**Background**
Builders of packing lines for food and household-goods plants need a palletizing robot arm with its own carton gripper. People now lift rows of cartons from the line onto pallets, and the work injures backs. In most halls a conveyor already runs where the robot has to stand.

**Goals**
- Carry 110 kg at the tool flange, gripper included, at a reach of 2.4 m.
- Pick up, carry and set down a row of cartons of up to 30 kg, 440 to 500 mm deep and up to 1,100 mm long. The row's underside must rise to 1.9 m above the floor, 2.0 m from the robot's axis.
- Keep the load level throughout.
- Swing 150° to each side, at 130°/s or more, and turn the load 270° either way.
- Return to a taught place within 0.5 mm.
- Hold the cartons if current or compressed air fails.
- Let a person free any axis by hand control when the drives are off, but not by accident.

**Constraints**
- 1,000 a year.
- The existing conveyor and its goods, 1,100 mm wide and 1,100 mm high, must pass straight through below the robot.
- The robot, without its stand and gripper, weighs at most 1,200 kg and is set up by a hall crane.
- Tool flange to ISO 9409-1: six M10 on a 125 mm circle, so that other grippers fit.
- Supply: 400 V drives and 24 V from a separate cabinet, and air at 6 bar.
- Carton dust and splashing water, two shifts a day.
- The maker is a machine builder with a foundry and a machining shop. Its mills can't bore across a wide gap from one side, and its deburring drum takes only small pieces.

# The design

I start with what the load does to the arm. 110 kg is 1,079 N, at 2.4 m from the waist. Four motions are enough, because a row of cartons only ever turns about an upright axis: waist, lower arm, upper arm, and the flange.

**Keeping the flange level**

I could tilt the wrist with a fifth motor. It would ride at the tip, where each kilogram costs most, and a control fault could tip the row. I use rods instead. A lower rod of 945 mm runs beside the lower arm of 945, an upper rod of 1,025 beside the upper arm of 1,025, and a three-pivot link at the elbow joins them. The wrist then can't tilt, and the 220 mm from wrist pivot to flange puts no moment on the shoulder drives.

The upper arm's motor poses the same question. Motor and reducer weigh 80 kg. At the elbow, which stands 0.92 m out at full reach, they would add 80 × 9.81 × 0.92 = 720 N m to the lower arm's drive. So both drives sit at the shoulder, face to face. The near one turns a 400 mm crank, and a parallel rod passes its angle to a 400 mm tail on the upper arm.

The arms work between 25° and 155° to each other. At 155° they span 1,923 mm, and with 260 at the shoulder and 220 at the wrist that gives 2,403 mm.

**Drives**

At full reach the load asks 1,079 × 0.92 = 990 N m of axis 2. With the links I estimate 2,800, and 1,750 for axis 3. A 24 N m motor through 171:1 at 80% gives 3,280 N m rated and 8,900 peak, and the reducer is rated at 4,400 and 11,000. One size serves both axes.

The waist lifts nothing, but it has inertia: 110 × 2.4² = 634 kg m² for the load, and I estimate 1,400 with the arms. The same motor through 150:1 peaks at 7,800 N m, so 145°/s takes about 0.45 s. The flange turns roughly 20 kg m². A smaller motor through 57:1 peaks at 730 N m and reaches 400°/s in 0.2 s. All four reducers are cycloidal units with main bearings built in, so they carry the overturning moments too; their moment ratings have yet to be compared with the load. The waist's is hollow, for the cables.

**Links**

The parallel rod is worst off when the arms are fully folded or stretched, at 25° and 155°. The crank's lever then shrinks to 400 × sin 25° = 169 mm, and peak torque puts 8,900 / 0.169 = 53 kN into the rod. The rod is 52 × 42 mm. With its edges rounded and a 6.6 mm fixture hole near each end, about 1,780 mm² remain at the weakest place, so it sees 30 MPa, and about 80 at the hole's edge. Ductile iron bears some 180 in endless repetition.

The arms are hollow, tapering and full of bearing eyes. Welded, each would be a dozen plates with distortion to machine out. At 1,000 a year I sand-cast them in ductile iron: walls of 12 mm in the lower arm, swelling to 20 at its foot, and 8 mm in the upper arm. That asks for 1.5 to 3° of draft, 3 mm of stock on machined faces, and windows through which the cores are held. The shop's mills can't span the forks of elbow and wrist, so a bar bores through both ears under size, and each side is finished from a zero probed in that bore. The frame's two cheeks are done likewise.

The pivots turn on opposed taper roller bearings, because play there would show at the flange. At the elbow, the wrist and the parallel rod each pair has a spacer, ground to its own gap less 0.03 mm. Shafts and journals are turned from 42CrMo4.

**Over the conveyor**

A column would stand in the goods' way, so the robot goes on a portal welded from 150 × 150 × 6 box tube, 1,600 high. Standing on the floor, this arm would lift a row's underside only to about 1.0 m at a radius of 2.0 m; from the portal it gets 2.6 m. The legs lean inward at the top, which shortens the beams under the robot. At 1,100 wide the passage is still 1,250 high. The robot stands just behind the front frame, so that little reach is spent above its own stand.

**Holding a row**

A clamp alone would hold by friction: 990 N on two sides at 0.3 gives 594 N, against 294 N of cartons. A stop at 1 g uses all of that up. So 17 tines carry the row, and the clamp only steadies it. The tines are 20 mm bars 76 mm apart, and a 550 mm stroke draws them out from under the row. The pads open to 594 mm and close to 394. The 50 mm cylinder pulls 990 N, against an estimated 790 N in the fastest swing. Pilot check valves shut both cylinders off when air or current fails. The gripper's frame is slotted aluminium profile, sawn and screwed, so that rails and brackets need few drilled holes.

**Cables, stops and hands**

Everything plugs in at the base's rear and climbs through the waist's bore. From clamp to clamp the cables lie loose over about 0.93 m, so 165° twists them by about 180° a metre. The fine-stranded motor cores bear 820. Screened signal cables are commonly made for about 180, which is too close: they need a type made for more, or a longer free length. Between upper arm and gripper, cable and hose hang in a free loop with couplings at both ends.

Polyurethane buffers end the arms' travel, and a steel pin on the frame meets a lug on the base at the end of the swing. Each motor's brake closes by spring. Four buttons on the connector plate release them one by one, sunk in a guard. Shaft seals, O-rings and foam gaskets squeezed from 6 to 4 mm keep dust and water out.

**Building it**

The portal is welded first and its top faced afterwards. Waist reducer, pedestal and base are screwed to the upturned frame, and this stand is bolted down with eight M24. Crank and lower arm are hoisted between the cheeks, and the reducers are pushed in from outside. Then come upper arm, parallel rod, wrist with its motor, levelling rods, the other motors, oil, gripper and harness. Each motor comes off on four screws. Large plates don't fit the deburring drum, so their edges are chamfered on the mill.

**Check**

- 110 kg at 2.4 m: met at 2,403 mm. Axis 2 needs most with the lower arm at 85°, about 2,860 N m of 3,280.
- Row of 30 kg: not shown yet. By estimate the gripper takes 75 kg and leaves 35; it has to be weighed, and lightened if it passes 80.
- Row size: met, 394 to 564 mm deep with 30 mm left to let go; the plates are 1,270 long.
- Lift to 1.9 m at 2.0 m: met, 2.6 m.
- Level load: met by the geometry.
- Swing and speed: met as drawn, ±165° and 145°/s, but over the stand's rear the gripper must be raised. Flange: met, ±300°.
- Safe stop at the end of the swing: missed. The buffers that the waist's stop still needs may use only the 15° beyond the 150° asked, 80 mm at the pin, so they push with at least 6,500 / 0.08 = 81 kN. Buffers, pin and lug have to be worked out for that, and if they don't fit there, the swing falls short of 150°.
- 0.5 mm: to be tested.
- Load held without air or current: met by the valves; leakage to be tested.
- Freeing an axis by hand: met, in a power cut too. That closes the brakes and could leave someone pinned by the arm, so the buttons get their 24 V from a battery in the cabinet. Its 7 Ah hold all four brakes open, at 3.2 A, for over an hour. The arm drops when axis 2 or 3 is freed, so a sign under the buttons says to sling it first.
- Passage: met, 1,250 high at 1,100 wide, and 1,290 wide between the feet.
- Mass: met on estimate, 925 to 1,030 kg.
- Tool flange and supply: met, with six M10 on a 125 mm circle, 400 V motors, 24 V brakes and valves, and cylinders reckoned at 6 bar.
- Setting up by crane: to be tested. The two lifting holes lie 422 mm in front of the waist's axis, so the bare stand needs a second sling.
- Dust, splash and two shifts a day: to be tested, and the life of bearings and reducers worked out.

Some weak spots stay open. The tines come no lower than about 0.55 m above the floor, and 0.73 m at a radius of 2.0 m, so pallets must stand on a raised conveyor. The line needs gaps under the row where the tines can enter, and a row drops 20 to 28 mm when they are drawn out, because the bar that holds them hangs 8 mm lower. Cartons taller than about 230 mm would meet the brackets that stand out above the pads. The buyer hasn't yet said whether these four limits suit the line; if not, the stand's height or the gripper must change. The waist's stop pin has no buffer: peak motor torque may bend it, and a full-speed run into it needs a test. That one can't stay, since a broken pin lets the loaded arm swing on: before release the stop needs buffers for 6.5 kJ, and a pin and lug sized for their force. The swing brings 4.5 kJ (½ × 1,400 × 2.53²), and the motor, still pushing, up to 2.0 over the spare 15° (7,800 × 0.26). The model doesn't have these buffers yet, nor the resized pin and lug. The upper arm's end buffers must take 700 J within 13 mm, which wants the supplier's curve. The wrist's cable loop bends more tightly than such cable likes and is a wearing part; it needs a wider loop or a cable made for that bend. The clamp plates give about 2 mm under full pull. The lower arm may hide two small voids, so the first casting gets cut open. Sawn profile ends need deburring by hand.

design.py (build123d, millimetres) builds the pieces and their assembly, and ends with product, the parts list, where each made piece names the folder of its shop programs. Its other words: bodies: what moves as one, the first standing still; joins: how the copies of a body hold; joints: a tree, each at 0 in the pose drawn; stops: copies that meet at the end of a range; loops: pins that close a linkage; couples: gears, screws, belts and cables; followers: pushed along until they touch; order: each copy with the way it comes from, and how far; show: about six seconds of the product at work; stands: false if it is held, hung or bolted down; mounted: what a wall, door or bench holds; yearly: how many are made in a year; spec: the ratings, loads, sizes and flows of such a product; drives: what moves each axis; tools: tool points with their payload; unit: two parts of one bought reducer or screw; harnesses: wires and cables with their ends, holds and runs, cut to length. Part 1 of 5:

FILE: design.py
"""Four-axis palletizing robot, 110 kg at 2.4 m, on a welded portal, with a fork-and-clamp carton gripper.

The links are drawn flat: X from their first pivot to the next, Z along the pivots toward the near side.
Base, frame and waist are drawn upright, with Z from the base's underside. The gripper's Z starts at the tool flange.
"""
import math
from collections import defaultdict, namedtuple
from functools import cache
from itertools import zip_longest

from build123d import *


# ---------------------------------------------------------------- axes and pose
PORTAL_H = 1600
SHOULDER = (260, 742.5)
LOWER_ARM, UPPER_ARM, CRANK = 945, 1025, 400
LINK_REAR, LINK_FRONT = (-260, 140), (225, 195)  # legs of the elbow link
FLANGE = (220, -251.5)  # from the wrist pivot
AXIS_1, AXIS_2, AXIS_3, AXIS_4 = 30, 10, -6, 28
RANGE_1, RANGE_2, RANGE_3, RANGE_4 = (-165, 165), (-40, 85), (-20, 120), (-300, 300)
SPREAD = (25, 155)  # the angle between the arms

# ---------------------------------------------------------------- shop sizes
DRAFT, STOCK, LEAD_IN = 1.5, 3, 0.6
EDGE_BREAK, ROUGH_BREAK, FINGER_D = 0.5, 1.5, 12  # chamfers on the edges that a finger reaches: cut ones, and cast or flame-cut ones
FIXTURE_D = 6.6  # holes by which a casting is screwed to the machine's table
PRESS, SLIP, CAP_PRESS, PILOT_PLAY = 0.04, 0.03, 0.09, 0.14  # on the diameter
BEARING_PRESS = 0.02  # shafts m5, housings N7
CONE_SLIP = 0.01  # h6, where a screw clamps the cones
JOURNAL_PRESS = 0.06  # s6, the elbow's journals in the fork
PITCH = {3: 0.5, 4: 0.7, 5: 0.8, 6: 1, 8: 1.25, 10: 1.5, 12: 1.75, 14: 2, 16: 2, 24: 3}
CLEAR = {3: 3.4, 4: 4.5, 5: 5.5, 6: 6.6, 8: 9, 10: 11, 12: 13.5, 16: 17.5, 24: 28}
TAP_DRILL = {3: 2.5, 4: 3.3, 5: 4.2, 6: 5, 8: 6.8, 10: 8.5, 12: 10.2, 16: 14, 24: 21}
HEAD_D = {3: 5.5, 4: 7, 5: 8.5, 6: 10, 8: 13, 10: 16, 12: 18, 16: 24}
KEY_AF = {3: 2.5, 4: 3, 5: 4, 6: 5, 8: 6, 10: 8, 12: 10, 16: 14}
UP, DOWN, FORE, AFT, FAR, NEAR = (0, 0, 1), (0, 0, -1), (1, 0, 0), (-1, 0, 0), (0, 1, 0), (0, -1, 0)

# ---------------------------------------------------------------- bearings, seals and lock nuts
Ring = namedtuple("Ring", "bore d width")
B32006, B32008, B32012, B6016 = Ring(30, 55, 17), Ring(40, 68, 19), Ring(60, 95, 23), Ring(80, 125, 22)
SEAL_40, SEAL_50, SEAL_75, SEAL_110 = Ring(40, 55, 7), Ring(50, 68, 8), Ring(75, 95, 10), Ring(110, 130, 8)
KM6, KM8, KM15 = Ring(30, 45, 7), Ring(40, 58, 9), Ring(75, 98, 13)
PIVOT_D, JOURNAL_D = 52, 80  # the bores of the forks: a step over the seals' tracks, which pass them untouched
SEAL_LEAD = 3  # the cone that opens a seal's lip: its length, and its rise on the diameter
SEAT_LEAD = 1.5  # the chamfer over which cups and seals are pressed in
MATCH_STOCK = 0.45  # on each face of a cone spacer as turned; the widths of two bearings and their shoulder scatter by 0.7 in all
END_WASHER, RING_GROOVE, LOCK_SCREW = Ring(CLEAR[6], 45, 6), 2.4, Ring(0, 8, 20)
CAP_RING_D, CAP_RING_CORD, CAP_GROOVE = 52, 2, (-5.2, -2.5)  # the O-ring of a rod cap, squeezed by a quarter
SLEEVE_FLOAT, SUPPORT_FLOAT = 1, 2  # free under a pivot sleeve's head, and under the support bearing's outer ring
ZERO_SEAT = Ring(0, 8, 16)  # at an axis's zero a gauge with two pins enters the seats on both sides of the joint

# ---------------------------------------------------------------- base and waist
FOOT_H, DECK_UNDER, DECK_TOP, BASE_WALL, BASE_RIB_R = 48, 136, 160, 14, 22
BOX_REAR, BOX_HALF, BOX_FLOOR, BOX_TOP, BOX_WALL = -520, 215, 34, 196, 22
HATCH_X, HATCH = -452, (84, 330)
ANCHOR_R, ANCHOR_SPREAD = 400, 7.5  # four pairs of M24
SOCKET_ROOM_D = 82  # kept free over each anchor bolt, for a 36 power socket
GUIDE_PIN = Ring(0, 16, 60)
WAIST_FOOT_D, WAIST_FOOT_TOP, WAIST_FOOT_R, WAIST_SPIGOT_D = 550, 184, 248, 400
WAIST_NECK_D, WAIST_SPLIT, WAIST_RING_D, WAIST_RING_Z, WAIST_TOP = 410, 236, 476, 300, 350
WAIST_RING_R, WAIST_PILOT_D, WAIST_SCREWS = 219, 414, 16
PEDESTAL_D, PEDESTAL_ROOM, PEDESTAL_BORE, PEDESTAL_UNDER, PEDESTAL_TOP = 416, 380, 196, 208, WAIST_SPLIT - 1
WAIST_HUB_D, WAIST_HUB_Z, WAIST_HUB_R, WAIST_DRAIN_R, WAIST_DRAIN_Z = 330, 230, 137, 113, 218  # the reducer's fixed face
SLEEVE = Ring(88, 96, 255)
SLEEVE_FLANGE_D, SLEEVE_FLANGE_T, SLEEVE_SCREW_R = 134, 6, 58
STOP_PIN_X, STOP_PIN_D, STOP_PIN_Z = 305, 36, (208, 425)

# ---------------------------------------------------------------- frame and shoulder; places across are measured from the middle plane
FRAME_R, GEAR_ROOM_TOP, FLOOR_Z, RIM_Z, NOSE_Z = 234, 382, 410, 448, 365
CHEEK_IN, CHEEK_OUT, CHEEK_BOSS, EAR_FACE = 150, 212, 250, 205
CHEEK_BOSS_R, CHEEK_BLEND = 176, 10
NOSE_TOP = RIM_Z - 6
WAIST_MODULE, WAIST_TEETH = 1.5, (32, 208)  # the waist reducer's input stage
MOTOR_1_ANGLE, MOTOR_1_SEAT = 118.5, 416
LIFT_EYE, CHEEK_WINDOW = (422, 855), (250, 490)
HUB_R, HUB_FACE, OUTPUT_FACE, OUTPUT_D = 140, 120, 115, 240
OUTPUT_R, OUTPUT_SCREWS = 92, 12
CASE_D, CASE_FLANGE_D, CASE_SEAT, CASE_FACE, CASE_R, CASE_SCREWS = 274, 325, 220, 245, 150, 16
MOTOR_FLANGE_RIM, MOTOR_SEAT, MOTOR_PAD_D, OIL_PLUG_R = 260, 280, 268, 104
FOOT_FAR, FOOT_RING, FOOT_NEAR, FOOT_FACE, CRANK_BACK = -85, -70, 10, 45, 64  # the discs of the lower arm's foot
FOOT_RELIEF = 100  # the near disc is cut back, so that the parallel rod passes it up to 161 degrees between the arms
# End stops of axes 2 and 3: a cast tab meets a buffer that a cast lug backs. Places are along the lug's ray from the axis and across it
STOP_DAMPER, STOP_STUD_L, STOP_R, OVERRUN = Ring(12, 80, 40), 18, 186, 1
STOP_LUG, STOP_LUG_HALF = (145, 228), 32
STOP_FACE = STOP_LUG_HALF + STOP_DAMPER.width
STOP_TAB = [(72, STOP_FACE, 6), (218, STOP_FACE, 8), (205, 104, 14), (100, 155, 40), (0, 130, 4)]
FRAME_LUG_ANGLE, FRAME_DAMPER_Y, FRAME_LUG_END, ARM_TAB_IN = 240, 90, 48, -58  # axis 2: lug on the far cheek, two tabs on the lower arm
ARM_LUG_ANGLE, ARM_DAMPER_Z, ARM_LUG_END, ARM_LUG_BACK = 315, 93, 135, 50  # axis 3, stretched: lug on the lower arm, tab on the crank
# The gap between the foot's discs rises to the tabs and ends in a round root, so that the arm's walls run into them. Corners along the arm and across it
FOOT_ROOT, FOOT_ROOT_R, FOOT_RAMP = 95, 40, (26, 50)
FOOT_GAP = [(-220, FOOT_FAR, 3), (FOOT_RAMP[0], FOOT_FAR, 10), (FOOT_RAMP[1], ARM_TAB_IN, 10), (FOOT_ROOT, ARM_TAB_IN, FOOT_ROOT_R),
            (FOOT_ROOT, FOOT_NEAR, 10), (-220, FOOT_NEAR, 3)]
# The ends of axis 3's own range: two block buffers on lugs of the near cheek. The crank's belly meets one, and a horn on its tab the other
CRANK_DAMPER, CRANK_DAMPER_H, CRANK_DAMPER_SOLE, CRANK_DAMPER_SCREWS = (90, 34), 40, 5, [(-25, 0), (25, 0)]
CRANK_TAB_RAY, HORN_SLANT, HORN_Z = ARM_LUG_ANGLE - SPREAD[1] - OVERRUN, 45, (CRANK_BACK + 3, CHEEK_IN - 4)
BELLY_LAND, HORN_LAND, CRANK_LUG_T = (257, 110, 85), (189, 0, 132), (54, 34)  # the middles of the faces that meet them, and the lugs behind them

Motor = namedtuple("Motor", "square corner length pilot circle screw shaft shaft_l end_screw rotor")
MAIN_MOTOR = Motor(176, 40, 245, 130, 215, 12, 28, 58, 10, 90)
WRIST_MOTOR = Motor(108, 27, 185, 95, 130, 8, 19, 35, 6, 54)
MOTOR_COVER_H, MOTOR_COVER_WALL, MOTOR_COVER_SCREW = 20, 3, 60

# ---------------------------------------------------------------- arms: rows of x, y0, y1, z0, z1, edge radius
LOWER_WALL, UPPER_WALL = 12, 8
FOOT_SWELL = (8, 8, 8, 5, 2)  # in the lower arm's first rows the walls are thicker by this, on the inside
LOWER_ROWS = [(20, -126, 110, -112, 38, 22), (60, -132, 87, -112, 38, 22), (100, -136, 66, -111, 39, 22), (180, -139, 34, -106, 49, 22), (260, -139, 19, -97, 68, 22),
              (340, -136, 15, -89, 82, 22), (420, -132, 15, -86, 86, 22), (500, -126, 16, -86, 86, 22), (580, -119, 20, -86, 86, 22),
              (660, -111, 28, -89, 89, 22), (740, -102, 38, -95, 95, 22), (810, -91, 47, -99, 99, 20), (880, -78, 56, -100, 100, 18),
              (945, -66, 62, -100, 100, 16)]
UPPER_ROWS = [(-400, -40, 48, -55, 55, 14), (-350, -4, 66, -55, 55, 14), (-295, 7, 108, -57, 57, 16), (-230, 7, 144, -59, 59, 18),
              (-150, 7, 159, -61, 61, 18), (-60, 3, 164, -61, 61, 18), (30, 3, 165, -61, 61, 18), (125, 12, 165, -61, 61, 18),
              (225, 22, 164, -61, 61, 18), (335, 17, 160, -60, 60, 18), (445, 7, 149, -58, 58, 18), (560, -4, 133, -56, 56, 18),
              (675, -16, 114, -53.5, 53.5, 18), (790, -28, 93, -51, 51, 18), (905, -39, 71, -48, 48, 16), (965, -42, 58, -46.5, 46.5, 15), (1025, -45, 45, -45, 45, 14)]
CRANK_ROWS = [(60, -105, 116, 66, 111, 14), (140, -66, 120, 62, 111, 14), (205, -34, 110, 36, 104, 16), (270, -25, 94, -24, 82, 16),
              (335, -38, 75, -54, 59, 14), (400, -51, 53, -55, 55, 12)]
CRANK_ROOM = [(205, -10, 90, 56, 84, 8), (270, 2, 74, -4, 62, 8), (330, 17, 56, -32, 38, 8), (355, 20, 50, -34, 34, 8)]
LOWER_WINDOW = ((468, -45), (627, -36), 64)
BACK_RIB, BACK_RIB_T = [(525, 10, 5), (750, 20, 5), (750, 48, 6), (548, 32, 8)], 14  # up the lower arm's back, into a lug under the fork
BACK_LUG, LUG_HALF = [(740, 34, 6), (784, 38, 6), (762, 54, 10)], 18
LOWER_EXIT = ((535, -62), (615, -58), 48)  # the cables' way out on the far side
# The stop of the folded arms: a land on each ear of the crank meets one block on the lower arm's back. 210 cm3 lie under the lands, for 800 J
FOLD_LAND, FOLD_LAND_SLOPE = (350, -51), 10  # its middle on the crank
FOLD_DAMPER, FOLD_DAMPER_H, FOLD_DAMPER_SOLE, FOLD_SCREWS = (80, 130), 60, 8, [(0, -16), (0, 16)]
FORK_ROOT, FORK_ROOT_SLOPE, FORK_ROOT_R = (765, 0), 28, 30  # the floor of the elbow's fork, a wall that closes the arm's box
UPPER_SLOTS = [((28, 104), (165, 98), 44), ((590, 56), (666, 47), 42), ((844, 21), (915, 11), 38)]
UPPER_CABLE_SLOTS = [((290, 94), (385, 86), 44), ((600, 55), (688, 43), 44)]  # on the far side
UPPER_FIXTURE = [(255, 117), (251, 82), (725, 60), (722, 24)]
TAIL_LUG, TIP_LUG = [(-324, 78, 6), (-292, 100, 6), (-318, 102, 8)], [(918, -34, 6), (936, -62, 9), (954, -34, 6)]
ELBOW_R, ELBOW_HALF, ELBOW_SHOULDER, FORK_IN, FORK_OUT = 70, 66, 31, 70, 105
TIP_R, TIP_HALF, TIP_SHOULDER = 50, 50, 20
CLEVIS_R, CLEVIS_IN, CLEVIS_OUT = 58, 37, 60  # the forks that hold the parallel rod
EYE_R, ROD_EYE_HALF, ROD_SHOULDER = 48, 33, 4
LEVEL_EYE_HALF, LEVEL_SHOULDER, LEVEL_GAP, PIN_TAIL = 29, 2, 3, Ring(0, 35, 36)
LINK_IN, LINK_HUB_IN, LINK_HUB_R, LINK_SHOULDER = 167, 121, 53, (150, 172)
PIN_LUG = EAR_FACE - LINK_IN
LOWER_ROD_Z, UPPER_ROD_Z = EAR_FACE + LEVEL_GAP + LEVEL_EYE_HALF, LINK_IN - LEVEL_GAP - LEVEL_EYE_HALF
WRIST_OUT, WRIST_IN, WRIST_LUG_IN = UPPER_ROD_Z - LEVEL_EYE_HALF - LEVEL_GAP, 81, 56
WRIST_UNDER, WRIST_FLOOR, WRIST_RING_R = -165, -122, 112
WRIST_SPIGOT_D, WRIST_CASE_D, WRIST_CASE_R, WRIST_CASE_T, WRIST_MOTOR_SEAT, WRIST_OUTPUT = 156, 204, 91, 23, -140, -215
TOOL_D, TOOL_R, TOOL_RECESS, DISC_SCREW_R = 160, 62.5, Ring(0, 80, 8), 28  # ISO 9409-1-125-6-M10

# ---------------------------------------------------------------- cable brackets
BRACKET_T, BRACKET_W, BRACKET_H, BRACKET_PITCH = 4, 40, 56, 20
BRACKET_HEEL, BRACKET_RISER, BRACKET_REACH, BRACKET_BAR = -11, 17, 52, (16, 72)  # the bundle is tied along the bar at the tongue's end
# where they stand: x, y, the face's z, and the heading of the tongue
FRAME_PAD = (110, -BRACKET_REACH, FLOOR_Z, 90)
LOWER_INNER_PAD, LOWER_OUTER_PAD = (478, -24, -66, -90), (715, 2, -99, -90)  # the inner one lies under the window
UPPER_REAR_PAD, UPPER_FRONT_PAD = (215, 128, -66, -90), (830, 50, -56, -90)
COUPLING_PAD, COUPLING_W, COUPLING_PITCH, COUPLING_H = (490, 72, -63, 0), 64, 32, 38  # where the gripper's cable and hose plug in
MAST_FACE, MAST_T, MAST_TOP, MAST_LEAN = -118, 6, (290, 212), 28

# ---------------------------------------------------------------- connection box; places on its plate are across and up
PLATE_T, ROOF_T, ROOF_X, ROOF_HALF, ROOF_SKIRT = 4, 2, (-615, -384), 232, 70
GASKET_T, GASKET_GAP = 6, 4  # closed-cell EPDM foam, free and squeezed; it follows the box's cast face and the roof's thin sheet
PLATE_SIZE = ((-206, 206), (12, BOX_TOP - 2))
POWER_AT, POWER_CUTOUT, POWER_HOLES = (0, 100), (35, 108), (32, 130)  # heavy-duty housing, size 24 B
SIGNAL_AT, USER_AT, AIR_AT, BULKHEAD_HOLE = (-52, 130), (52, 60), (52, 135), 16.5
SMB_AT, SMB_SIZE, BRAKE_AT, BRAKE_SIZE = (-132, 122), (100, 84), (135, 100), (90, 60)
BOARD_T, BOARD_R, BOARD_EDGE, STANDOFF_H = 1.6, 2, 5, 14
BUTTONS, BUTTON_H = [(x, 12) for x in (-30, -10, 10, 30)], 7.5
GUARD, GUARD_T, GUARD_HOLE, GUARD_SCREW_PITCH = (110, 32), 8, 15, 94  # the buttons lie 4 under its face
SIGN_AT, SIGN, SIGN_T = (BRAKE_AT[0], 51), (110, 40), 1  # under the guard, clear of the standoffs and the plate's screws
ENTRY_X, ENTRY_Z, ENTRY_WALL, ENTRY_WINDOW = -350, 80, 16, (112, 46)  # the wall between box and hollow
ENTRY, ENTRY_T, ENTRY_HOLES, WAIST_BUNDLE_R = (147, 68), 17, (130, 42), 15.5
BATTERY, EARTH_SCREW = (-440, 140, BOX_FLOOR), (-440, 45, BOX_FLOOR + 8)
EARTH_BOSS_R, EARTH_RING_T, EARTH_WASHER = 13, 1, Ring(6.4, 11, 0.7)  # the boss is spot-faced, and masked when the base is painted

# ---------------------------------------------------------------- portal
TUBE, TUBE_WALL, TUBE_R = 150, 6, 12
PORTAL_X = (300, -1250)
PORTAL_TOP_Y, PORTAL_POST_Y, PORTAL_BEAM_Y, RAKE = 400, 795, 293, 43
TOP_PLATE, TOP_PLATE_T, PORTAL_FOOT, PORTAL_FOOT_T = ((-385, 380), (-362, 362)), 32, 300, 20
BEAM_Z = PORTAL_H - TOP_PLATE_T - TUBE / 2
KNEE_Z = BEAM_Z - (PORTAL_POST_Y - PORTAL_TOP_Y) * math.tan(math.radians(RAKE))
# length, and the mitres at both ends
PORTAL_POST = (KNEE_Z - PORTAL_FOOT_T, 0, (90 - RAKE) / 2)
PORTAL_LEG = ((PORTAL_POST_Y - PORTAL_TOP_Y) / math.cos(math.radians(RAKE)), (RAKE - 90) / 2, RAKE / 2)
PORTAL_HEAD = (2 * PORTAL_TOP_Y, -RAKE / 2, RAKE / 2)
PORTAL_BEAM = (PORTAL_X[0] - PORTAL_X[1] - TUBE, 0, 0)
PORTAL_TIE = (2 * PORTAL_BEAM_Y - TUBE, 0, 0)

# ---------------------------------------------------------------- gripper: X along the tines, Y along the row of cartons
SPACER_H, CARRIER, CARRIER_T = 30, (620, 400), 12
PROFILE, SLOT_W, SLOT_LIP, SLOT_DEPTH = 30, 8.2, 2.2, 9  # profile 30 x 60, slot 8
HEAD_SEAT_D = 14  # screw heads are sunk through the slot's lips, and bear on the core
DECK_Z, LONG_X, LONG_L, END_Y, GUIDE_Y = -198, 285, 1270, 620, 285  # the fixed frame
CROSS_L = 2 * LONG_X - PROFILE
DECK_UP, DECK_DOWN = DECK_Z + PROFILE, DECK_Z - PROFILE
# What stands on a profile's narrow face is screwed to nuts in that face's slot: the screws clamp the lips, and none spans the hollow
PILLAR_Y, PILLAR_L, PILLAR_SCREWS, PILLAR_GRIP = 162, -SPACER_H - CARRIER_T - DECK_UP, (-18, 18), 72
HANGER_HEAD_T, HANGER_HEAD_GRIP, HANGER_HEAD_SCREWS = 22, 13, (-40, 40)
FORK_Z, FORK_X, FORK_STROKE = -102, (-415, 745), 550
HANGER_X, TIE_X = -355, FORK_X[0] + PROFILE / 2
TINE_BAR, TINE_BAR_WALL, TINE_BAR_Z = (60, 1300, 50), 4, -585
HANGER_L = FORK_Z - PROFILE - HANGER_HEAD_T - TINE_BAR_Z - TINE_BAR[2] / 2
TINE_D, TINE_L, TINE_Z, TINE_YS = 20, 620, -592, [76 * k for k in range(-8, 9)]
JAW, JAW_T, JAW_X, JAW_STROKE = (-538, -248), 8, 300, 200
JAW_PAD_TOP, JAW_PAD_T, JAW_SLOT_PITCH = -381, 3, 124
PAD_SCREW_EDGE = 15  # a screw keeps each corner of a glued pad from peeling
RAIL_H, RAIL_PITCH, RAIL_SEAT, CARRIAGE_H, CARRIAGE_HOLES = 15, 120, 9.7, 28, 26  # profile rail 15
FORK_RAIL, JAW_RAIL = (-296, 880), (-116, 400)  # start and length
FORK_CARRIAGES, JAW_CARRIAGES = (-250, -50), (170, 250)  # the jaw's 164 N m load each of its four blocks with 1 kN
SHOE_T, SHOE_SCREWS = 8, (-190, -110)
JAW_ROWS, JAW_BAR = (-280, -333), (25, 1180, 30)  # the plates' two rows of screws
LUG_L, LUG_W, LUG_T, LUG_LEG = 150, 80, 15, 20
KNEE_L, KNEE_W, KNEE_T, KNEE_LEG, KNEE_BRACE, KNEE_SCREWS = 115, 70, 12, 14, (66, 94), (78, 102)  # the fixed plate's brackets
G18, G14 = (9.728, 0.907), (13.157, 1.337)  # pipe threads: diameter and pitch
Ram = namedtuple("Ram", "bore stroke square dead holes screw collar collar_l nose rod thread pitch thread_l port")  # ISO 15552
FORK_RAM = Ram(32, FORK_STROKE, 47, 94, 32.5, 6, 30, 18, 26, 12, 10, 1.25, 22, G18)
CLAMP_RAM = Ram(50, JAW_STROKE, 65, 106, 46.5, 8, 40, 28, 37, 20, 16, 1.5, 32, G14)  # pulls 990 N; the waist's fastest swing asks 790
CYLINDER_CAP, SWITCH = 28, (5.5, 5, 26)
CARTON, JAW_RELEASE = 420, 30  # the clamp's switches are set to the carton (400 to 560) and to the gap at which it lets go
JAW_SHUT = 2 * (JAW_X - JAW_PAD_T) - CARTON
ABSORBER, ABSORBER_STROKE, ABSORBER_BUTTON, ABSORBER_OUT, ABSORBER_Y = Ring(6, 14, 70), 12, 5, 30, 252  # the fork's end stops
CYLINDER_AXIS, CYLINDER_FOOT_T, CYLINDER_FOOT_REACH = FORK_Z - DECK_UP, 4, 37
JAW_AXIS_Z = DECK_DOWN - CYLINDER_AXIS
ROD_BLOCK, ROD_BLOCK_PITCH = (37, 70, 30), 44
GUSSET, GUSSET_T, GUSSET_HOLE = 58, 6, 36
TOOL_AIR, TOOL_CABLE = (240, -165), (-80, -90)
HOSE_POST, HOSE_POST_H, HOSE_POST_AF = (259, -152), 100, 10  # strain relief, behind the hose
VALVE_Y, VALVE = 125, (46, 160, 56)


# ================================================================ shapes that many pieces use
def polar(r, angle, centre=(0, 0)):
    return centre[0] + r * math.cos(math.radians(angle)), centre[1] + r * math.sin(math.radians(angle))


def circle_of(r, count, start=0, centre=(0, 0)):
    return [polar(r, start + 360 * k / count, centre) for k in range(count)]


def mirrored(half):
    """A whole outline from its half at +y."""
    return half + [(x, -y, r) for x, y, r in reversed(half)]


def rounded(corners):
    """The discs that round an anticlockwise polygon of (x, y, radius); a hollow corner's radius comes out negative."""
    discs = []
    for before, (x, y, r), after in zip(corners[-1:] + corners, corners, corners[1:] + corners[:1]):
        a, b = Vector(before[0] - x, before[1] - y).normalized(), Vector(after[0] - x, after[1] - y).normalized()
        centre = Vector(x, y) + (a + b) * (r / abs(a.cross(b).Z))
        discs.append((centre.X, centre.Y, math.copysign(r, -a.cross(b).Z)))
    return discs


def outline(discs, inset=0.0):
    """The face inside a line drawn taut, anticlockwise, round discs (x, y, radius)."""
    discs = [(Vector(x, y), r - inset) for x, y, r in discs]
    spans = []
    for (a, ra), (b, rb) in zip(discs, discs[1:] + discs[:1]):
        out = math.atan2((b - a).Y, (b - a).X) - math.acos((ra - rb) / (b - a).length)
        normal = Vector(math.cos(out), math.sin(out))
        spans.append((a + normal * ra, b + normal * rb))
    edges = []
    for (a, b), (c, _) in zip(spans, spans[1:] + spans[:1]):
        edges += [Edge.make_line(a, b), Edge.make_tangent_arc(b, b - a, c)]
    return Face(Wire(edges))


def slab(discs, z0, z1, edges=(0, 0), parting=None):
    """A cast plate: drafted both ways from its parting, with a radius on its lower and upper edges."""
    parting = (z0 + z1) / 2 if parting is None else parting
    with BuildPart() as plate:
        loft([Pos(0, 0, z) * outline(discs, abs(z - parting) * math.tan(math.radians(DRAFT))) for z in sorted({z0, parting, z1})], ruled=True)
        for end, radius in zip((0, -1), edges):
            if radius:
                fillet(plate.faces().sort_by(Axis.Z)[end].edges(), radius)
    return plate.part


def turned(profile):
    """A solid of revolution about Z, from (diameter, z) corners."""
    with BuildPart() as piece:
        with BuildSketch(Plane.XZ):
            Polygon(*[(d / 2, z) for d, z in profile], align=None)
        revolve(axis=Axis.Z)
    return piece.part


def tube(d, z0, z1, bore=0):
    return turned([(bore, z0), (d, z0), (d, z1), (bore, z1)])


def boss(at, r, z0, z1, parting=None, edge=5):
    """A round cast boss, drafted both ways from its parting."""
    parting = (z0 + z1) / 2 if parting is None else parting
    with BuildPart() as piece:
        with Locations(at):
            add(turned([(0, z0), *[(2 * (r - abs(z - parting) * math.tan(math.radians(DRAFT))), z) for z in sorted({z0, parting, z1})], (0, z1)]))
        fillet(piece.faces().filter_by(Axis.Z).edges(), edge)
    return piece.part


def blend(r, z, size):
    """The hollow rounding at the foot of a boss that stands on z."""
    with BuildPart() as ring:
        add(tube(2 * (r + size) - 1, z - 2 * size, z + size - 1))
        with Locations((0, 0, z + size)):
            Torus(r + size, size, mode=Mode.SUBTRACT)
    return ring.part


def block(x, y, z):
    """A box between pairs of coordinates."""
    return Solid.make_box(max(x) - min(x), max(y) - min(y), max(z) - min(z), Plane((min(x), min(y), min(z))))


def prism(corners, z0, z1):
    return Solid.extrude(Pos(0, 0, z0) * outline(rounded(corners)), (0, 0, z1 - z0))


def oblong(x, y, r):
    """The corners of a rounded rectangle between pairs of coordinates."""
    return [(x[0], y[0], r), (x[1], y[0], r), (x[1], y[1], r), (x[0], y[1], r)]


def slot(a, b, width, z0, z1):
    return Solid.extrude(Pos(0, 0, z0) * outline([(*a, width / 2), (*b, width / 2)]), (0, 0, z1 - z0))


def limb(rows, wall=0, parting=None):
    """A smooth arm along X through rows of rounded sections, drafted from their parting; with wall, the room inside it."""
    sections, slope, crown = [], math.tan(math.radians(2 * DRAFT)), 30
    for x, y0, y1, z0, z1, r in rows:
        y0, y1, z0, z1, r = y0 + wall, y1 - wall, z0 + wall, z1 - wall, max(r - wall, 8)
        mid = (z0 + z1) / 2 if parting is None else parting
        low, high = (mid - z0) * slope, (z1 - mid) * slope
        corners = [(y0 + low, z0, r), (y1 - low, z0, r), (y1, mid, crown), (y1 - high, z1, r), (y0 + high, z1, r), (y0, mid, crown)]
        sections.append(Plane.YZ.offset(x) * outline(rounded(corners)).outer_wire())
    return Solid.make_loft(sections)


def on_ray(angle, along, across, centre=(0, 0)):
    return polar(across, angle + 90, polar(along, angle, centre))


def stop_lug(angle, z0, z1, back=STOP_LUG_HALF):
    return prism([(*on_ray(angle, u, v), r) for u, v, r in oblong(STOP_LUG, (-STOP_LUG_HALF, back), 4)], z0, z1)


def stop_tab(angle, side, corners=STOP_TAB):
    """The outline of a tab that meets the buffer on that side of a lug whose ray lies at angle."""
    return rounded([(*on_ray(angle, u, side * v), r) for u, v, r in corners[::side]])


def bracket_screws(pad):
    x, y, z, heading = pad
    return [(*polar(side * BRACKET_PITCH / 2, heading + 90, (x, y)), z) for side in (-1, 1)]


def bracket_pad(pad, height):
    """The cast pad under a cable bracket; it reaches by height from its face into the wall."""
    x, y, z, heading = pad
    discs = [(*polar(side * BRACKET_PITCH / 2, heading + 90, (x, y)), 16) for side in (-1, 1)]
    return slab(discs, *sorted((z, z + height)), parting=z + height)


# A machined feature. at: the middle of its mouth; out: the way the tool comes from; rough: the hole that is there before.
# face: takes off what stands above at; seat: H7 with a flat floor; pocket: the same, unfitted; hole, ream and tap: from a drill. fine: a fine pitch.
Cut = namedtuple("Cut", "kind name at out d depth rough fine", defaults=(0, 0))


def drilled_depth(cut):
    """How deep a drill's full diameter goes."""
    return cut.depth + (3 * PITCH[cut.d] if cut.kind == "tap" else 0.5 if cut.kind == "ream" else 0)


def drill_size(cut):
    if cut.kind == "tap":
        return round(cut.d - cut.fine + 0.01, 1) if cut.fine else TAP_DRILL[cut.d]
    return cut.d - (0.2 if cut.d < 13 else 0.5) if cut.kind == "ream" else cut.d


def lead_in_of(cut):
    return SEAT_LEAD if cut.name == "bearing seat" else LEAD_IN


def cutters(cuts):
    """The metal that machined features take away."""
    shapes = []
    for cut in cuts:
        d, deep, drill = cut.d, drilled_depth(cut), drill_size(cut)
        mouth = [(d + 2 * lead_in_of(cut), 0), (d, -lead_in_of(cut))] if cut.kind in ("seat", "ream") else [(d, 0)]
        if cut.kind == "face":
            shape = tube(d, 0, cut.depth)
        elif cut.kind in ("seat", "pocket"):
            shape = turned([(0, 0), *mouth, (d, -deep), (0, -deep)])
        else:
            step = [(d, -cut.depth), (drill, -cut.depth)] if drill < d else []
            shape = turned([(0, 0), *mouth, *step, (drill, -deep), (0, -deep - 0.3 * drill)])
        shapes.append(Plane(cut.at, z_dir=cut.out) * shape)
    return shapes


def fixture_holes(points, top, depth):
    return [Cut("hole", "fixture hole", (*p, top), UP, FIXTURE_D, depth) for p in points]


def zero_seat(at, out):
    return Cut("ream", "zero seat", at, out, ZERO_SEAT.d, ZERO_SEAT.width)


def damper_stud(at, out):
    return Cut("tap", "damper stud", at, out, STOP_DAMPER.bore, STOP_STUD_L + 4)


def lock_screw_hole(x, r, z):
    """Through the ear that holds a pivot's shaft."""
    return Cut("tap", "lock screw", (x, r + 1, z), FAR, LOCK_SCREW.d, r + 4 - PIVOT_D / 2)


def bearing_seats(at, r, faces, shoulders, bearing):
    """Both faces of an eye, the seats of two opposed taper roller bearings, and the bore of the shoulder between them."""
    sides = [cut for out, face, shoulder in zip((DOWN, UP), faces, shoulders) for cut in (
        Cut("face", "eye", (*at, face), out, 2 * r + 4, STOCK + 1, cored(bearing)),
        Cut("seat", "bearing seat", (*at, face), out, bearing.d - BEARING_PRESS, abs(face - shoulder), cored(bearing)))]
    return [*sides, Cut("pocket", "shoulder", (*at, shoulders[1]), UP, shoulder_bore(bearing), shoulders[1] - shoulders[0] + 1, cored(bearing))]


def bearing_eye(at, r, half, shoulder, bearing):
    return bearing_seats(at, r, (-half, half), (-shoulder, shoulder), bearing)


def seat(bearing):
    return bearing.bore + BEARING_PRESS


def shoulder_bore(bearing):
    return bearing.d - 8


def cored(bearing):
    """The cast hole of an eye."""
    return shoulder_bore(bearing) - 2 * STOCK


def fork_bores(at, r, inner, half, d):
    """The outer faces of a fork, and its two bores in line."""
    return [cut for side in (1, -1) for cut in (
        Cut("face", "fork", (*at, side * half), (0, 0, side), 2 * r + 4, STOCK + 1),
        Cut("seat", "ear", (*at, side * half), (0, 0, side), d, half - inner + 2))]


# ================================================================ base
ANCHORS = [polar(ANCHOR_R, corner + side * ANCHOR_SPREAD) for corner in (45, 135, 225, 315) for side in (-1, 1)]
GUIDE_PINS = circle_of(ANCHOR_R, 2, 45)
WAIST_FOOT_SCREWS, DECK_SCREW_SEAT = circle_of(WAIST_FOOT_R, WAIST_SCREWS, 180 / WAIST_SCREWS), DECK_UNDER + 2
HATCH_SCREWS = [(HATCH_X + side * (HATCH[0] / 2 + 12), y) for side in (-1, 1) for y in (-150, 0, 150)]
PLATE_SCREWS = [(y, z) for z in (22, BOX_TOP - 12) for y in (-190, -70, 70, 190)]
BATTERY_SCREWS = [(BATTERY[0] + x, BATTERY[1] - 28, BATTERY[2]) for x in (-20, 20)]
HATCH_PAD = ((BOX_REAR, HATCH_X + 68), (-BOX_HALF + 16, BOX_HALF - 16))
ENTRY_SCREWS = [(i * ENTRY_HOLES[0] / 2, j * ENTRY_HOLES[1] / 2) for i in (-1, 1) for j in (-1, 1)]
BASE_CUTS = [
    *[Cut("face", "foot", (*p, 0), DOWN, 290, STOCK + 1) for p in circle_of(ANCHOR_R - 25, 4, 45)],
    Cut("face", "pedestal seat", (0, 0, DECK_TOP), UP, WAIST_FOOT_D + 12, STOCK + 1, WAIST_SPIGOT_D - 2 * STOCK),
    Cut("seat", "pedestal pilot", (0, 0, DECK_TOP), UP, WAIST_SPIGOT_D, 10, WAIST_SPIGOT_D - 2 * STOCK),
    *[Cut("face", "washer seat", (*p, FOOT_H), UP, 48, STOCK + 1) for p in ANCHORS],
    *[Cut("hole", "anchor bolt", (*p, FOOT_H), UP, CLEAR[24], FOOT_H + 2) for p in ANCHORS],
    *[Cut("hole", "guide pin", (*p, 0), DOWN, GUIDE_PIN.d + 0.25, FOOT_H + 6) for p in GUIDE_PINS],
    *[Cut("face", "screw seat", (*p, DECK_SCREW_SEAT), DOWN, 22, STOCK + 1) for p in WAIST_FOOT_SCREWS],
    *[Cut("hole", "pedestal screw", (*p, DECK_TOP), UP, CLEAR[12], DECK_TOP - DECK_UNDER + 2) for p in WAIST_FOOT_SCREWS],
    *[Cut("tap", "hatch screw", (*p, BOX_TOP), UP, 6, 14) for p in HATCH_SCREWS],
    *[Cut("tap", "floor screw", p, UP, 6, 12) for p in [*BATTERY_SCREWS, EARTH_SCREW]],
    Cut("face", "earth point", EARTH_SCREW, UP, 2 * EARTH_BOSS_R + 4, STOCK + 1),
    *[Cut("tap", "entry screw", (ENTRY_X, y, ENTRY_Z + z), AFT, 5, ENTRY_WALL + 2) for y, z in ENTRY_SCREWS],
    zero_seat((STOP_PIN_X, -100, DECK_TOP - 3), UP),
    *[Cut("tap", "plate screw", (BOX_REAR, y, z), AFT, 6, 14) for y, z in PLATE_SCREWS]]


def base_skirt(inset, z0, z1):
    """The sloping walls, drawn in at the corners to clear the anchor bolts."""
    low = [(376, 178, 26), (298, 178, 20), (178, 298, 20), (178, 346, 26)]
    high = [(338, 160, 26), (280, 160, 20), (160, 280, 20), (160, 318, 26)]
    whole = lambda quarter: rounded(mirrored(quarter + [(-x, y, r) for x, y, r in quarter[:1:-1]] + [(-quarter[1][0] - 20, quarter[1][1] - 20, 26)]))
    return Solid.make_loft([(Pos(0, 0, z) * outline(whole(quarter), inset)).outer_wire() for z, quarter in ((z0, low), (z1, high))], ruled=True)


@cache
def base_room():
    """The hollow under the deck and in the connection box, open below, above and behind."""
    with BuildPart() as room:
        add(base_skirt(BASE_WALL, -10, DECK_UNDER))
        with BuildSketch(Plane.YZ.offset(BOX_REAR - 40)):
            add(outline(rounded(oblong((BOX_WALL - BOX_HALF, BOX_HALF - BOX_WALL), (BOX_FLOOR, BOX_TOP - 24), 14))))
        extrude(amount=ENTRY_X - BOX_REAR + 40)
        with BuildSketch(Plane.YZ.offset(ENTRY_X)):
            with Locations((0, ENTRY_Z)):
                RectangleRounded(*ENTRY_WINDOW, 10)
        extrude(amount=ENTRY_WALL)
        with BuildSketch(Plane.YZ.offset(ENTRY_X + ENTRY_WALL)):
            add(outline(rounded(oblong((-165, 165), (BOX_FLOOR, DECK_UNDER - 2), 14))))
        extrude(amount=134)
        add(prism(oblong((HATCH_X - HATCH[0] / 2, HATCH_X + HATCH[0] / 2), (-HATCH[1] / 2, HATCH[1] / 2), 20), 120, BOX_TOP + 30))
        add(tube(WAIST_SPIGOT_D - 2 * STOCK, 100, DECK_TOP + 40))
        add(boss(EARTH_SCREW[:2], EARTH_BOSS_R, BOX_FLOOR - 5, EARTH_SCREW[2] + STOCK, BOX_FLOOR - 5, 2), mode=Mode.SUBTRACT)
    return room.part


@cache
def base_skin():
    with BuildPart() as base:
        add(base_skirt(0, 10, DECK_TOP - 3))
        fillet(base.faces().sort_by(Axis.Z)[-1].edges(), 14)
        chamfer(base.faces().sort_by(Axis.Z)[0].edges(), ROUGH_BREAK)
        for side in (-1, 1):  # ribs up the skirt's corners, beside the feet
            for low, high in (((358, 156), (318, 138)), ((156, 332), (138, 302)), ((-156, 332), (-138, 302))):
                with BuildPart() as rib:
                    loft([Pos(x, side * y, z) * Face(Wire.make_circle(BASE_RIB_R)) for (x, y), z in ((low, 10), (high, DECK_TOP - 6))], ruled=True)
                    fillet(rib.faces().sort_by(Axis.Z)[-1].edges(), 10)
                    chamfer(rib.faces().sort_by(Axis.Z)[0].edges(), ROUGH_BREAK)
        with BuildPart() as box:
            loft([Pos(0, 0, z) * outline(rounded(oblong((BOX_REAR - 40, x), (-half, half), 24)))
                  for z, x, half in ((10, -200, BOX_HALF + 4 - ROUGH_BREAK), (10 + ROUGH_BREAK, -200, BOX_HALF + 4), (BOX_TOP - 2, -300, BOX_HALF - 2))], ruled=True)
            fillet(box.faces().sort_by(Axis.Z)[-1].edges(), 12)
            split(bisect_by=Plane.YZ.offset(BOX_REAR))
            chamfer(box.faces().sort_by(Axis.X)[0].edges(), ROUGH_BREAK)
            add(slab(rounded(oblong((BOX_REAR - 20, HATCH_PAD[0][1]), HATCH_PAD[1], 12)), BOX_TOP - 10, BOX_TOP + STOCK, parting=BOX_TOP - 10))
            split(bisect_by=Plane.YZ.offset(BOX_REAR))
            with Locations(*ANCHORS):
                add(turned([(0, FOOT_H), (SOCKET_ROOM_D, FOOT_H), (SOCKET_ROOM_D + 8, BOX_TOP + 10), (0, BOX_TOP + 10)]), mode=Mode.SUBTRACT)
        add(turned([(0, DECK_TOP - 10), (WAIST_FOOT_D + 10, DECK_TOP - 10), (WAIST_FOOT_D + 10, DECK_TOP - 2), (WAIST_FOOT_D, DECK_TOP + STOCK),
                    (0, DECK_TOP + STOCK)]))  # the pedestal's seat is cast with a bevel, so that facing leaves no square edge
        with PolarLocations(0, 4):  # feet
            add(slab(rounded([(360, 165, 14), (360, 290, 40), (290, 360, 40), (165, 360, 14), (165, 290, 14), (290, 165, 14)]), -STOCK, FOOT_H + STOCK, (0, 6), 10))
        add(slab(rounded(oblong((-345, -286), (-52, 52), 12)), DECK_TOP - 10, 258, (0, 8), DECK_TOP - 10))  # the lug that the stop pin meets
    return base.part


def make_base():
    with BuildPart() as base:
        add(base_skin())
        add(base_room(), mode=Mode.SUBTRACT)
        add(block((BOX_REAR - 5, HATCH_PAD[0][1] + 5), (-BOX_HALF, BOX_HALF), (BOX_TOP, BOX_TOP + 10)), mode=Mode.SUBTRACT)
        add(cutters(BASE_CUTS), mode=Mode.SUBTRACT)
    return base.part


# ================================================================ waist pedestal: it stands on the base, and carries the reducer
WAIST_HUB_SCREWS, HUB_SCREW_SEAT = circle_of(WAIST_HUB_R, 12, 15), PEDESTAL_UNDER + 2
WAIST_DRAIN = (PEDESTAL_D / 2 + 1, 0, WAIST_DRAIN_Z)
PEDESTAL_SPIGOT = Ring(0, WAIST_SPIGOT_D - 2 * PILOT_PLAY, 9)
PEDESTAL_CUTS = [
    Cut("face", "top", (0, 0, PEDESTAL_TOP), UP, PEDESTAL_D + 4, STOCK + 1, PEDESTAL_BORE),
    Cut("seat", "reducer seat", (0, 0, PEDESTAL_TOP), UP, WAIST_HUB_D, PEDESTAL_TOP - WAIST_HUB_Z, PEDESTAL_BORE),
    *[Cut("face", "screw seat", (*p, HUB_SCREW_SEAT), DOWN, 28, STOCK + 1) for p in WAIST_HUB_SCREWS],
    *[Cut("hole", "reducer screw", (*p, PEDESTAL_TOP), UP, CLEAR[16], PEDESTAL_TOP - PEDESTAL_UNDER + 2) for p in WAIST_HUB_SCREWS],
    *[Cut("tap", "foot screw", (*p, WAIST_FOOT_TOP), UP, 12, WAIST_FOOT_TOP - DECK_TOP + 4) for p in WAIST_FOOT_SCREWS],
    Cut("hole", "oil way", WAIST_DRAIN, FORE, 10.5, WAIST_DRAIN[0] - WAIST_DRAIN_R + 4),
    Cut("hole", "oil way", (WAIST_DRAIN_R, 0, WAIST_HUB_Z), UP, 8, WAIST_HUB_Z - WAIST_DRAIN_Z),
    Cut("tap", "drain plug", WAIST_DRAIN, FORE, 12, 16, fine=1.5)]


def pedestal_skin():
    end = DECK_TOP - PEDESTAL_SPIGOT.width
    return turned([(0, end), (WAIST_SPIGOT_D + 2 * STOCK - 1, end), (WAIST_SPIGOT_D + 2 * STOCK, DECK_TOP - STOCK), (WAIST_FOOT_D - 1, DECK_TOP - STOCK),
                   (WAIST_FOOT_D, WAIST_FOOT_TOP - 10), (WAIST_FOOT_D - 20, WAIST_FOOT_TOP), (PEDESTAL_D + 24, WAIST_FOOT_TOP), (PEDESTAL_D + 1, WAIST_FOOT_TOP + 12),
                   (PEDESTAL_D - 1, PEDESTAL_TOP + STOCK), (0, PEDESTAL_TOP + STOCK)])


def pedestal_room():
    return turned([(0, DECK_UNDER), (PEDESTAL_ROOM, DECK_UNDER), (PEDESTAL_ROOM, PEDESTAL_UNDER - 8), (PEDESTAL_ROOM - 16, PEDESTAL_UNDER),
                   (PEDESTAL_BORE, PEDESTAL_UNDER), (PEDESTAL_BORE, PEDESTAL_TOP + 25), (0, PEDESTAL_TOP + 25)])


def make_waist_pedestal():
    d, end = PEDESTAL_SPIGOT.d, DECK_TOP - PEDESTAL_SPIGOT.width
    with BuildPart() as pedestal:
        add(pedestal_skin())
        add(pedestal_room(), mode=Mode.SUBTRACT)
        add(turned([(d - 2 * LEAD_IN, end), (WAIST_FOOT_D + 2, end), (WAIST_FOOT_D + 2, DECK_TOP), (d, DECK_TOP), (d, end + LEAD_IN)]), mode=Mode.SUBTRACT)
        add(cutters(PEDESTAL_CUTS), mode=Mode.SUBTRACT)
    return pedestal.part


# ================================================================ turning frame
EAR = (SHOULDER[0] + LINK_REAR[0], SHOULDER[1] + LINK_REAR[1])
EAR_HOLE, CHEEK_FOOT = (30, 790), 404
WAIST_RING_SCREWS = circle_of(WAIST_RING_R, WAIST_SCREWS, 180 / WAIST_SCREWS)
SLEEVE_SCREWS = circle_of(SLEEVE_SCREW_R, 3, 60)
MOTOR_1 = polar(WAIST_MODULE * sum(WAIST_TEETH) / 2, MOTOR_1_ANGLE)
MOTOR_1_SCREWS = circle_of(MAIN_MOTOR.circle / 2, 4, 45, MOTOR_1)
MOTOR_1_PAD = [(c - MAIN_MOTOR.square / 2 - 2, c + MAIN_MOTOR.square / 2 + 2) for c in MOTOR_1]
CASE_SCREW_PLACES = circle_of(CASE_R, CASE_SCREWS, 180 / CASE_SCREWS)
CAST_RECESS_D = CASE_FLANGE_D - 2 * STOCK
WAIST_SEAL_TOP, GEAR_WAY = GEAR_ROOM_TOP + SEAL_110.width, Ring(0, 56, 10)  # the floor round the gear's way keeps the ring screws out of the oil
WAIST_FILLER, FRAME_DRAINS = (-120, -100), [(300, -110), (300, 110)]


def on_cheek(point, y):
    return point[0], y, point[1]


FRAME_STUDS = [damper_stud(on_cheek(on_ray(FRAME_LUG_ANGLE, STOP_R, side * STOP_LUG_HALF, SHOULDER), FRAME_DAMPER_Y), on_cheek(on_ray(FRAME_LUG_ANGLE, 0, side), 0))
               for side in (-1, 1)]
CRANK_LANDS = Pos(BELLY_LAND) * Rot(90, 0, 0), Rot(0, 0, CRANK_TAB_RAY - HORN_SLANT) * Pos(HORN_LAND) * Rot(-90, 0, 0)  # on the crank: Z into them
CRANK_DAMPER_SEATS = [Plane.XZ.location * Pos(SHOULDER) * Rot(0, 0, 180 - limit - side * OVERRUN) * land * Pos(0, 0, -CRANK_DAMPER_H)
                      for limit, side, land in zip(RANGE_3, (-1, 1), CRANK_LANDS)]

FRAME_CUTS = [
    Cut("face", "reducer seat", (0, 0, WAIST_TOP), DOWN, 2 * FRAME_R + 6, STOCK + 1, WAIST_PILOT_D - 2 * STOCK),
    Cut("seat", "reducer pilot", (0, 0, WAIST_TOP), DOWN, WAIST_PILOT_D, GEAR_ROOM_TOP - WAIST_TOP, WAIST_PILOT_D - 2 * STOCK),
    Cut("seat", "stop pin seat", (STOP_PIN_X, 0, NOSE_Z), DOWN, STOP_PIN_D, STOP_PIN_Z[1] - NOSE_Z),
    Cut("seat", "motor pilot", (*MOTOR_1, MOTOR_1_SEAT), UP, MAIN_MOTOR.pilot, 6, MAIN_MOTOR.pilot - 2 * STOCK),
    Cut("seat", "seal seat", (0, 0, GEAR_ROOM_TOP), DOWN, SEAL_110.d, SEAL_110.width, SLEEVE.d - 2 * STOCK),
    Cut("seat", "sleeve bore", (0, 0, WAIST_SEAL_TOP), DOWN, SLEEVE.d, FLOOR_Z - WAIST_SEAL_TOP + 1, SLEEVE.d - 2 * STOCK),
    *[cut for side in (-1, 1) for cut in (
        Cut("face", "cheek boss", on_cheek(SHOULDER, side * CHEEK_BOSS), (0, side, 0), 2 * CHEEK_BOSS_R + 4, STOCK + 1, CAST_RECESS_D),
        Cut("face", "flange seat", on_cheek(SHOULDER, side * CASE_SEAT), (0, side, 0), CAST_RECESS_D - 1, STOCK + 1, CASE_D - 2 * STOCK),
        Cut("seat", "flange recess", on_cheek(SHOULDER, side * CHEEK_BOSS), (0, side, 0), CASE_FLANGE_D, CHEEK_BOSS - CASE_SEAT, CAST_RECESS_D),
        Cut("seat", "reducer bore", on_cheek(SHOULDER, side * CASE_SEAT), (0, side, 0), CASE_D, CASE_SEAT - CHEEK_IN + 1, CASE_D - 2 * STOCK))],
    Cut("face", "pin seat", on_cheek(EAR, -EAR_FACE), NEAR, 2 * EYE_R + 14, CHEEK_OUT - EAR_FACE + 1),
    Cut("seat", "pin bore", on_cheek(EAR, -EAR_FACE), NEAR, PIN_TAIL.d, EAR_FACE - CHEEK_IN + 2),
    Cut("hole", "lifting eyes", on_cheek(LIFT_EYE, -CHEEK_OUT - 2), NEAR, 36, 2 * CHEEK_OUT + 5),
    Cut("hole", "fixture hole", on_cheek(EAR_HOLE, -CHEEK_OUT), NEAR, FIXTURE_D, CHEEK_OUT - CHEEK_IN + 2),
    *[Cut("hole", "drain", (*p, FLOOR_Z), UP, FIXTURE_D, FLOOR_Z - NOSE_Z + 1) for p in FRAME_DRAINS],
    Cut("hole", "stop pin screw", (STOP_PIN_X, 0, NOSE_TOP), UP, CLEAR[12], 22),
    Cut("tap", "oil filler", (*WAIST_FILLER, FLOOR_Z), UP, 12, FLOOR_Z - GEAR_ROOM_TOP + 4, fine=1.5),
    *[Cut("tap", "reducer screw", (*p, WAIST_TOP), DOWN, 12, 24) for p in WAIST_RING_SCREWS],
    *[Cut("tap", "outer motor screw", (*p, MOTOR_1_SEAT), UP, 12, 49) for p in MOTOR_1_SCREWS[1:2]],
    *[Cut("tap", "motor screw", (*p, MOTOR_1_SEAT), UP, 12, 21) for p in MOTOR_1_SCREWS[:1] + MOTOR_1_SCREWS[2:]],
    *[Cut("tap", "sleeve screw", (*p, FLOOR_Z), UP, 6, 13) for p in SLEEVE_SCREWS],
    *[Cut("tap", "bracket screw", p, UP, 6, 12) for p in bracket_screws(FRAME_PAD)],
    *[Cut("tap", "case screw", (SHOULDER[0] + x, side * CASE_SEAT, SHOULDER[1] + z), (0, side, 0), 12, 25) for side in (-1, 1) for x, z in CASE_SCREW_PLACES],
    *[zero_seat((452, side * 172, SHOULDER[1]), FORE) for side in (-1, 1)], zero_seat((220, -188, NOSE_Z + 22), NEAR),
    *[Cut("tap", "damper screw", tuple((place * Pos(p)).position), tuple(Plane(place).z_dir), 6, 14) for place in CRANK_DAMPER_SEATS for p in CRANK_DAMPER_SCREWS],
    *FRAME_STUDS]


def crank_lug(place, thickness):
    """It reaches from the near cheek to the inner edge of a crank damper's seat."""
    length, width = (size / 2 for size in CRANK_DAMPER)
    section = Plane(place.position, x_dir=Plane(place).z_dir, z_dir=FAR)
    return section * prism(oblong((-thickness, 0), (-length, length), 3), -CHEEK_IN - 10 - place.position.Y, width)


@cache
def frame_casting():
    front = [(366, CHEEK_FOOT, 24), (404, 550, 200), (448, 720, 200), (470, 888, 42)]
    near = rounded([(20, CHEEK_FOOT, 12), *front, (250, 934, 300), (-112, 942, 56), (0, 740, 150), (20, 620, 200)])
    far = rounded([(92, CHEEK_FOOT, 12), *front, (240, 946, 120), (62, 880, 60), (62, 770, 200), (92, 680, 200)])
    with BuildPart() as frame:
        add(turned([(0, WAIST_TOP - STOCK), (2 * FRAME_R, WAIST_TOP - STOCK), (2 * FRAME_R, 368), (2 * FRAME_R - 8, 374), (2 * FRAME_R - 8, 420),
                    (2 * FRAME_R - 20, 426), (2 * FRAME_R - 22, RIM_Z), (0, RIM_Z)]))
        fillet(frame.faces().sort_by(Axis.Z)[-1].edges(), 8)
        add(slab(rounded(oblong((60, 352), (-188, 188), 30)), NOSE_Z, NOSE_TOP, (10, 8)))  # nose
        add(slab(rounded(oblong(*[(low - 14, high + 14) for low, high in MOTOR_1_PAD], 30)), NOSE_Z + 6, FLOOR_Z, (10, 0)))  # lobe under the waist motor
        add(tube(2 * FRAME_R - 60, FLOOR_Z, RIM_Z + 5), mode=Mode.SUBTRACT)
        add(prism(oblong((0, 328), (-CHEEK_IN - 5, CHEEK_IN + 5), 10), FLOOR_Z, RIM_Z + 5), mode=Mode.SUBTRACT)
        add(prism(oblong((-300, 30), (45, 300), 20), FLOOR_Z, RIM_Z + 5), mode=Mode.SUBTRACT)
        add(prism(oblong(*MOTOR_1_PAD, 12), FLOOR_Z - 5, MOTOR_1_SEAT + STOCK))
        add(prism(oblong((STOP_PIN_X - 34, STOP_PIN_X + 34), (-34, 34), 10), FLOOR_Z - 5, NOSE_TOP))  # boss of the stop pin's seat
        add([crank_lug(*lug) for lug in zip(CRANK_DAMPER_SEATS, CRANK_LUG_T)])
        with BuildPart(Plane.XZ):
            add(slab(near, CHEEK_IN, CHEEK_OUT, (6, 16), CHEEK_IN))
            add(slab(far, -CHEEK_OUT, -CHEEK_IN, (16, 6), -CHEEK_IN))
            add(boss(SHOULDER, CHEEK_BOSS_R, CHEEK_IN + 20, CHEEK_BOSS + STOCK, CHEEK_IN + 20, 8))
            add(boss(SHOULDER, CHEEK_BOSS_R, -CHEEK_BOSS - STOCK, -CHEEK_IN - 20, -CHEEK_IN - 20, 8))
            with Locations(SHOULDER):
                add([Rot(turn, 0, 0) * blend(CHEEK_BOSS_R - 2, CHEEK_OUT - 0.5, CHEEK_BLEND) for turn in (0, 180)])
                add(stop_lug(FRAME_LUG_ANGLE, -CHEEK_IN - 10, -FRAME_LUG_END))
                Cylinder(CASE_D / 2 - STOCK, 3 * CHEEK_BOSS, mode=Mode.SUBTRACT)
                add([tube(CAST_RECESS_D, *sorted((side * (CASE_SEAT + STOCK), side * 2 * CHEEK_BOSS))) for side in (-1, 1)], mode=Mode.SUBTRACT)
            add(slot(polar(-55, 0, CHEEK_WINDOW), polar(55, 0, CHEEK_WINDOW), 60, -CHEEK_BOSS, CHEEK_BOSS), mode=Mode.SUBTRACT)
        add(tube(WAIST_PILOT_D - 2 * STOCK, WAIST_TOP - 10, GEAR_ROOM_TOP), mode=Mode.SUBTRACT)
        add(tube(SLEEVE.d - 2 * STOCK, WAIST_TOP, RIM_Z), mode=Mode.SUBTRACT)
        with Locations(MOTOR_1):
            add([tube(GEAR_WAY.d, GEAR_ROOM_TOP, RIM_Z), tube(MAIN_MOTOR.pilot - 2 * STOCK, GEAR_ROOM_TOP + GEAR_WAY.width, RIM_Z)], mode=Mode.SUBTRACT)
    return frame.part


def make_frame():
    with BuildPart() as frame:
        add(frame_casting())
        add(block(*[(low - 1, high + 1) for low, high in MOTOR_1_PAD], (MOTOR_1_SEAT, RIM_Z)), mode=Mode.SUBTRACT)
        add(cutters(FRAME_CUTS), mode=Mode.SUBTRACT)
    return frame.part


# ================================================================ lower arm and crank
OUTPUT_SCREW_PLACES = circle_of(OUTPUT_R, OUTPUT_SCREWS, 180 / OUTPUT_SCREWS)
ARM_TAB_RAYS = [(FRAME_LUG_ANGLE - 90 + limit + side * OVERRUN, side) for limit, side in zip(RANGE_2, (-1, 1))]
ARM_STUD = damper_stud((*on_ray(ARM_LUG_ANGLE, STOP_R, -STOP_LUG_HALF), ARM_DAMPER_Z), (*on_ray(ARM_LUG_ANGLE, 0, -1), 0))
LOWER_FIXTURE = [*[on_ray(angle, 150, side * 110) for angle, side in ARM_TAB_RAYS], (385, 30), (800, -45)]
HUB_RELIEF_D = 134
FOLD_FACE = Pos(*FOLD_LAND) * Rot(0, 0, -FOLD_LAND_SLOPE)  # on the crank: X along the lands, Y into them
FOLD_SEAT = Rot(0, 0, SPREAD[0] - OVERRUN) * FOLD_FACE * Pos(0, -FOLD_DAMPER_H) * Rot(-90, 0, 0)  # on the lower arm: Z out of the damper's seat
CRANK_FIXTURE, HORN_FIXTURE = [(190, 60), (290, 45)], [on_ray(CRANK_TAB_RAY, 160, -112)]
DRILL_BOSS, DRILL_BOSS_FACES = Ring(0, 16, 16), [(39, 110), (-45, 79)]  # flat starts for the drill at both ends of those holes


def hub_cuts(side):
    """Where an arm is centred on a reducer's output and bolted to it."""
    out = (0, 0, side)
    return [Cut("face", "hub", (0, 0, side * HUB_FACE), out, 2 * HUB_R + 4, STOCK + 1, HUB_RELIEF_D),
            Cut("seat", "output pilot", (0, 0, side * HUB_FACE), out, OUTPUT_D, HUB_FACE - OUTPUT_FACE, HUB_RELIEF_D),
            *[Cut("tap", "output screw", (*p, side * OUTPUT_FACE), out, 16, 28) for p in OUTPUT_SCREW_PLACES]]


LOWER_ARM_CUTS = [
    *hub_cuts(-1),
    Cut("face", "bearing boss", (0, 0, FOOT_FACE), UP, 170, STOCK + 1, shoulder_bore(B6016)),
    Cut("seat", "support bearing seat", (0, 0, FOOT_FACE), UP, B6016.d + SLIP, B6016.width + SUPPORT_FLOAT, shoulder_bore(B6016)),  # G7: the outer ring floats
    *fork_bores((LOWER_ARM, 0), ELBOW_R, FORK_IN, FORK_OUT, JOURNAL_D),
    *fixture_holes(LOWER_FIXTURE, FORK_OUT, FORK_OUT + HUB_FACE),
    *[Cut("tap", "damper screw", tuple((FOLD_SEAT * Pos(*p)).position), tuple(Plane(FOLD_SEAT).z_dir), 10, 20) for p in FOLD_SCREWS],
    ARM_STUD, zero_seat((0, 3 - HUB_R, (FOOT_NEAR + FOOT_FACE) / 2 - 2), NEAR),
    *[Cut("tap", "bracket screw", (x, y, z - 20), DOWN, 6, 23) for x, y, z in bracket_screws(LOWER_INNER_PAD)],  # right through the far wall
    *[Cut("tap", "bracket screw", p, DOWN, 6, 16) for p in bracket_screws(LOWER_OUTER_PAD)]]


def arm_tabs():
    return [slab(stop_tab(*ray), -HUB_FACE + 1, ARM_TAB_IN, (3, 0), ARM_TAB_IN) for ray in ARM_TAB_RAYS]


def fold_lug(margin=0):
    """The seat of the folded arms' damper."""
    length, width = (size / 2 + 2 for size in FOLD_DAMPER)
    return FOLD_SEAT * Rot(90, 0, 0) * prism(oblong((-length - margin, length + margin), (-42, margin), 3), -width, width)


def fork_gap(wall=0):
    """The room between the elbow's ears, rounded into its floor; with wall, that floor too."""
    floor = Plane(FORK_ROOT, x_dir=polar(1, -FORK_ROOT_SLOPE), z_dir=polar(1, 90 - FORK_ROOT_SLOPE))
    return floor * prism(oblong((-wall, 400), (-FORK_IN - 4 * wall, FORK_IN + 4 * wall), FORK_ROOT_R), -200, 250)
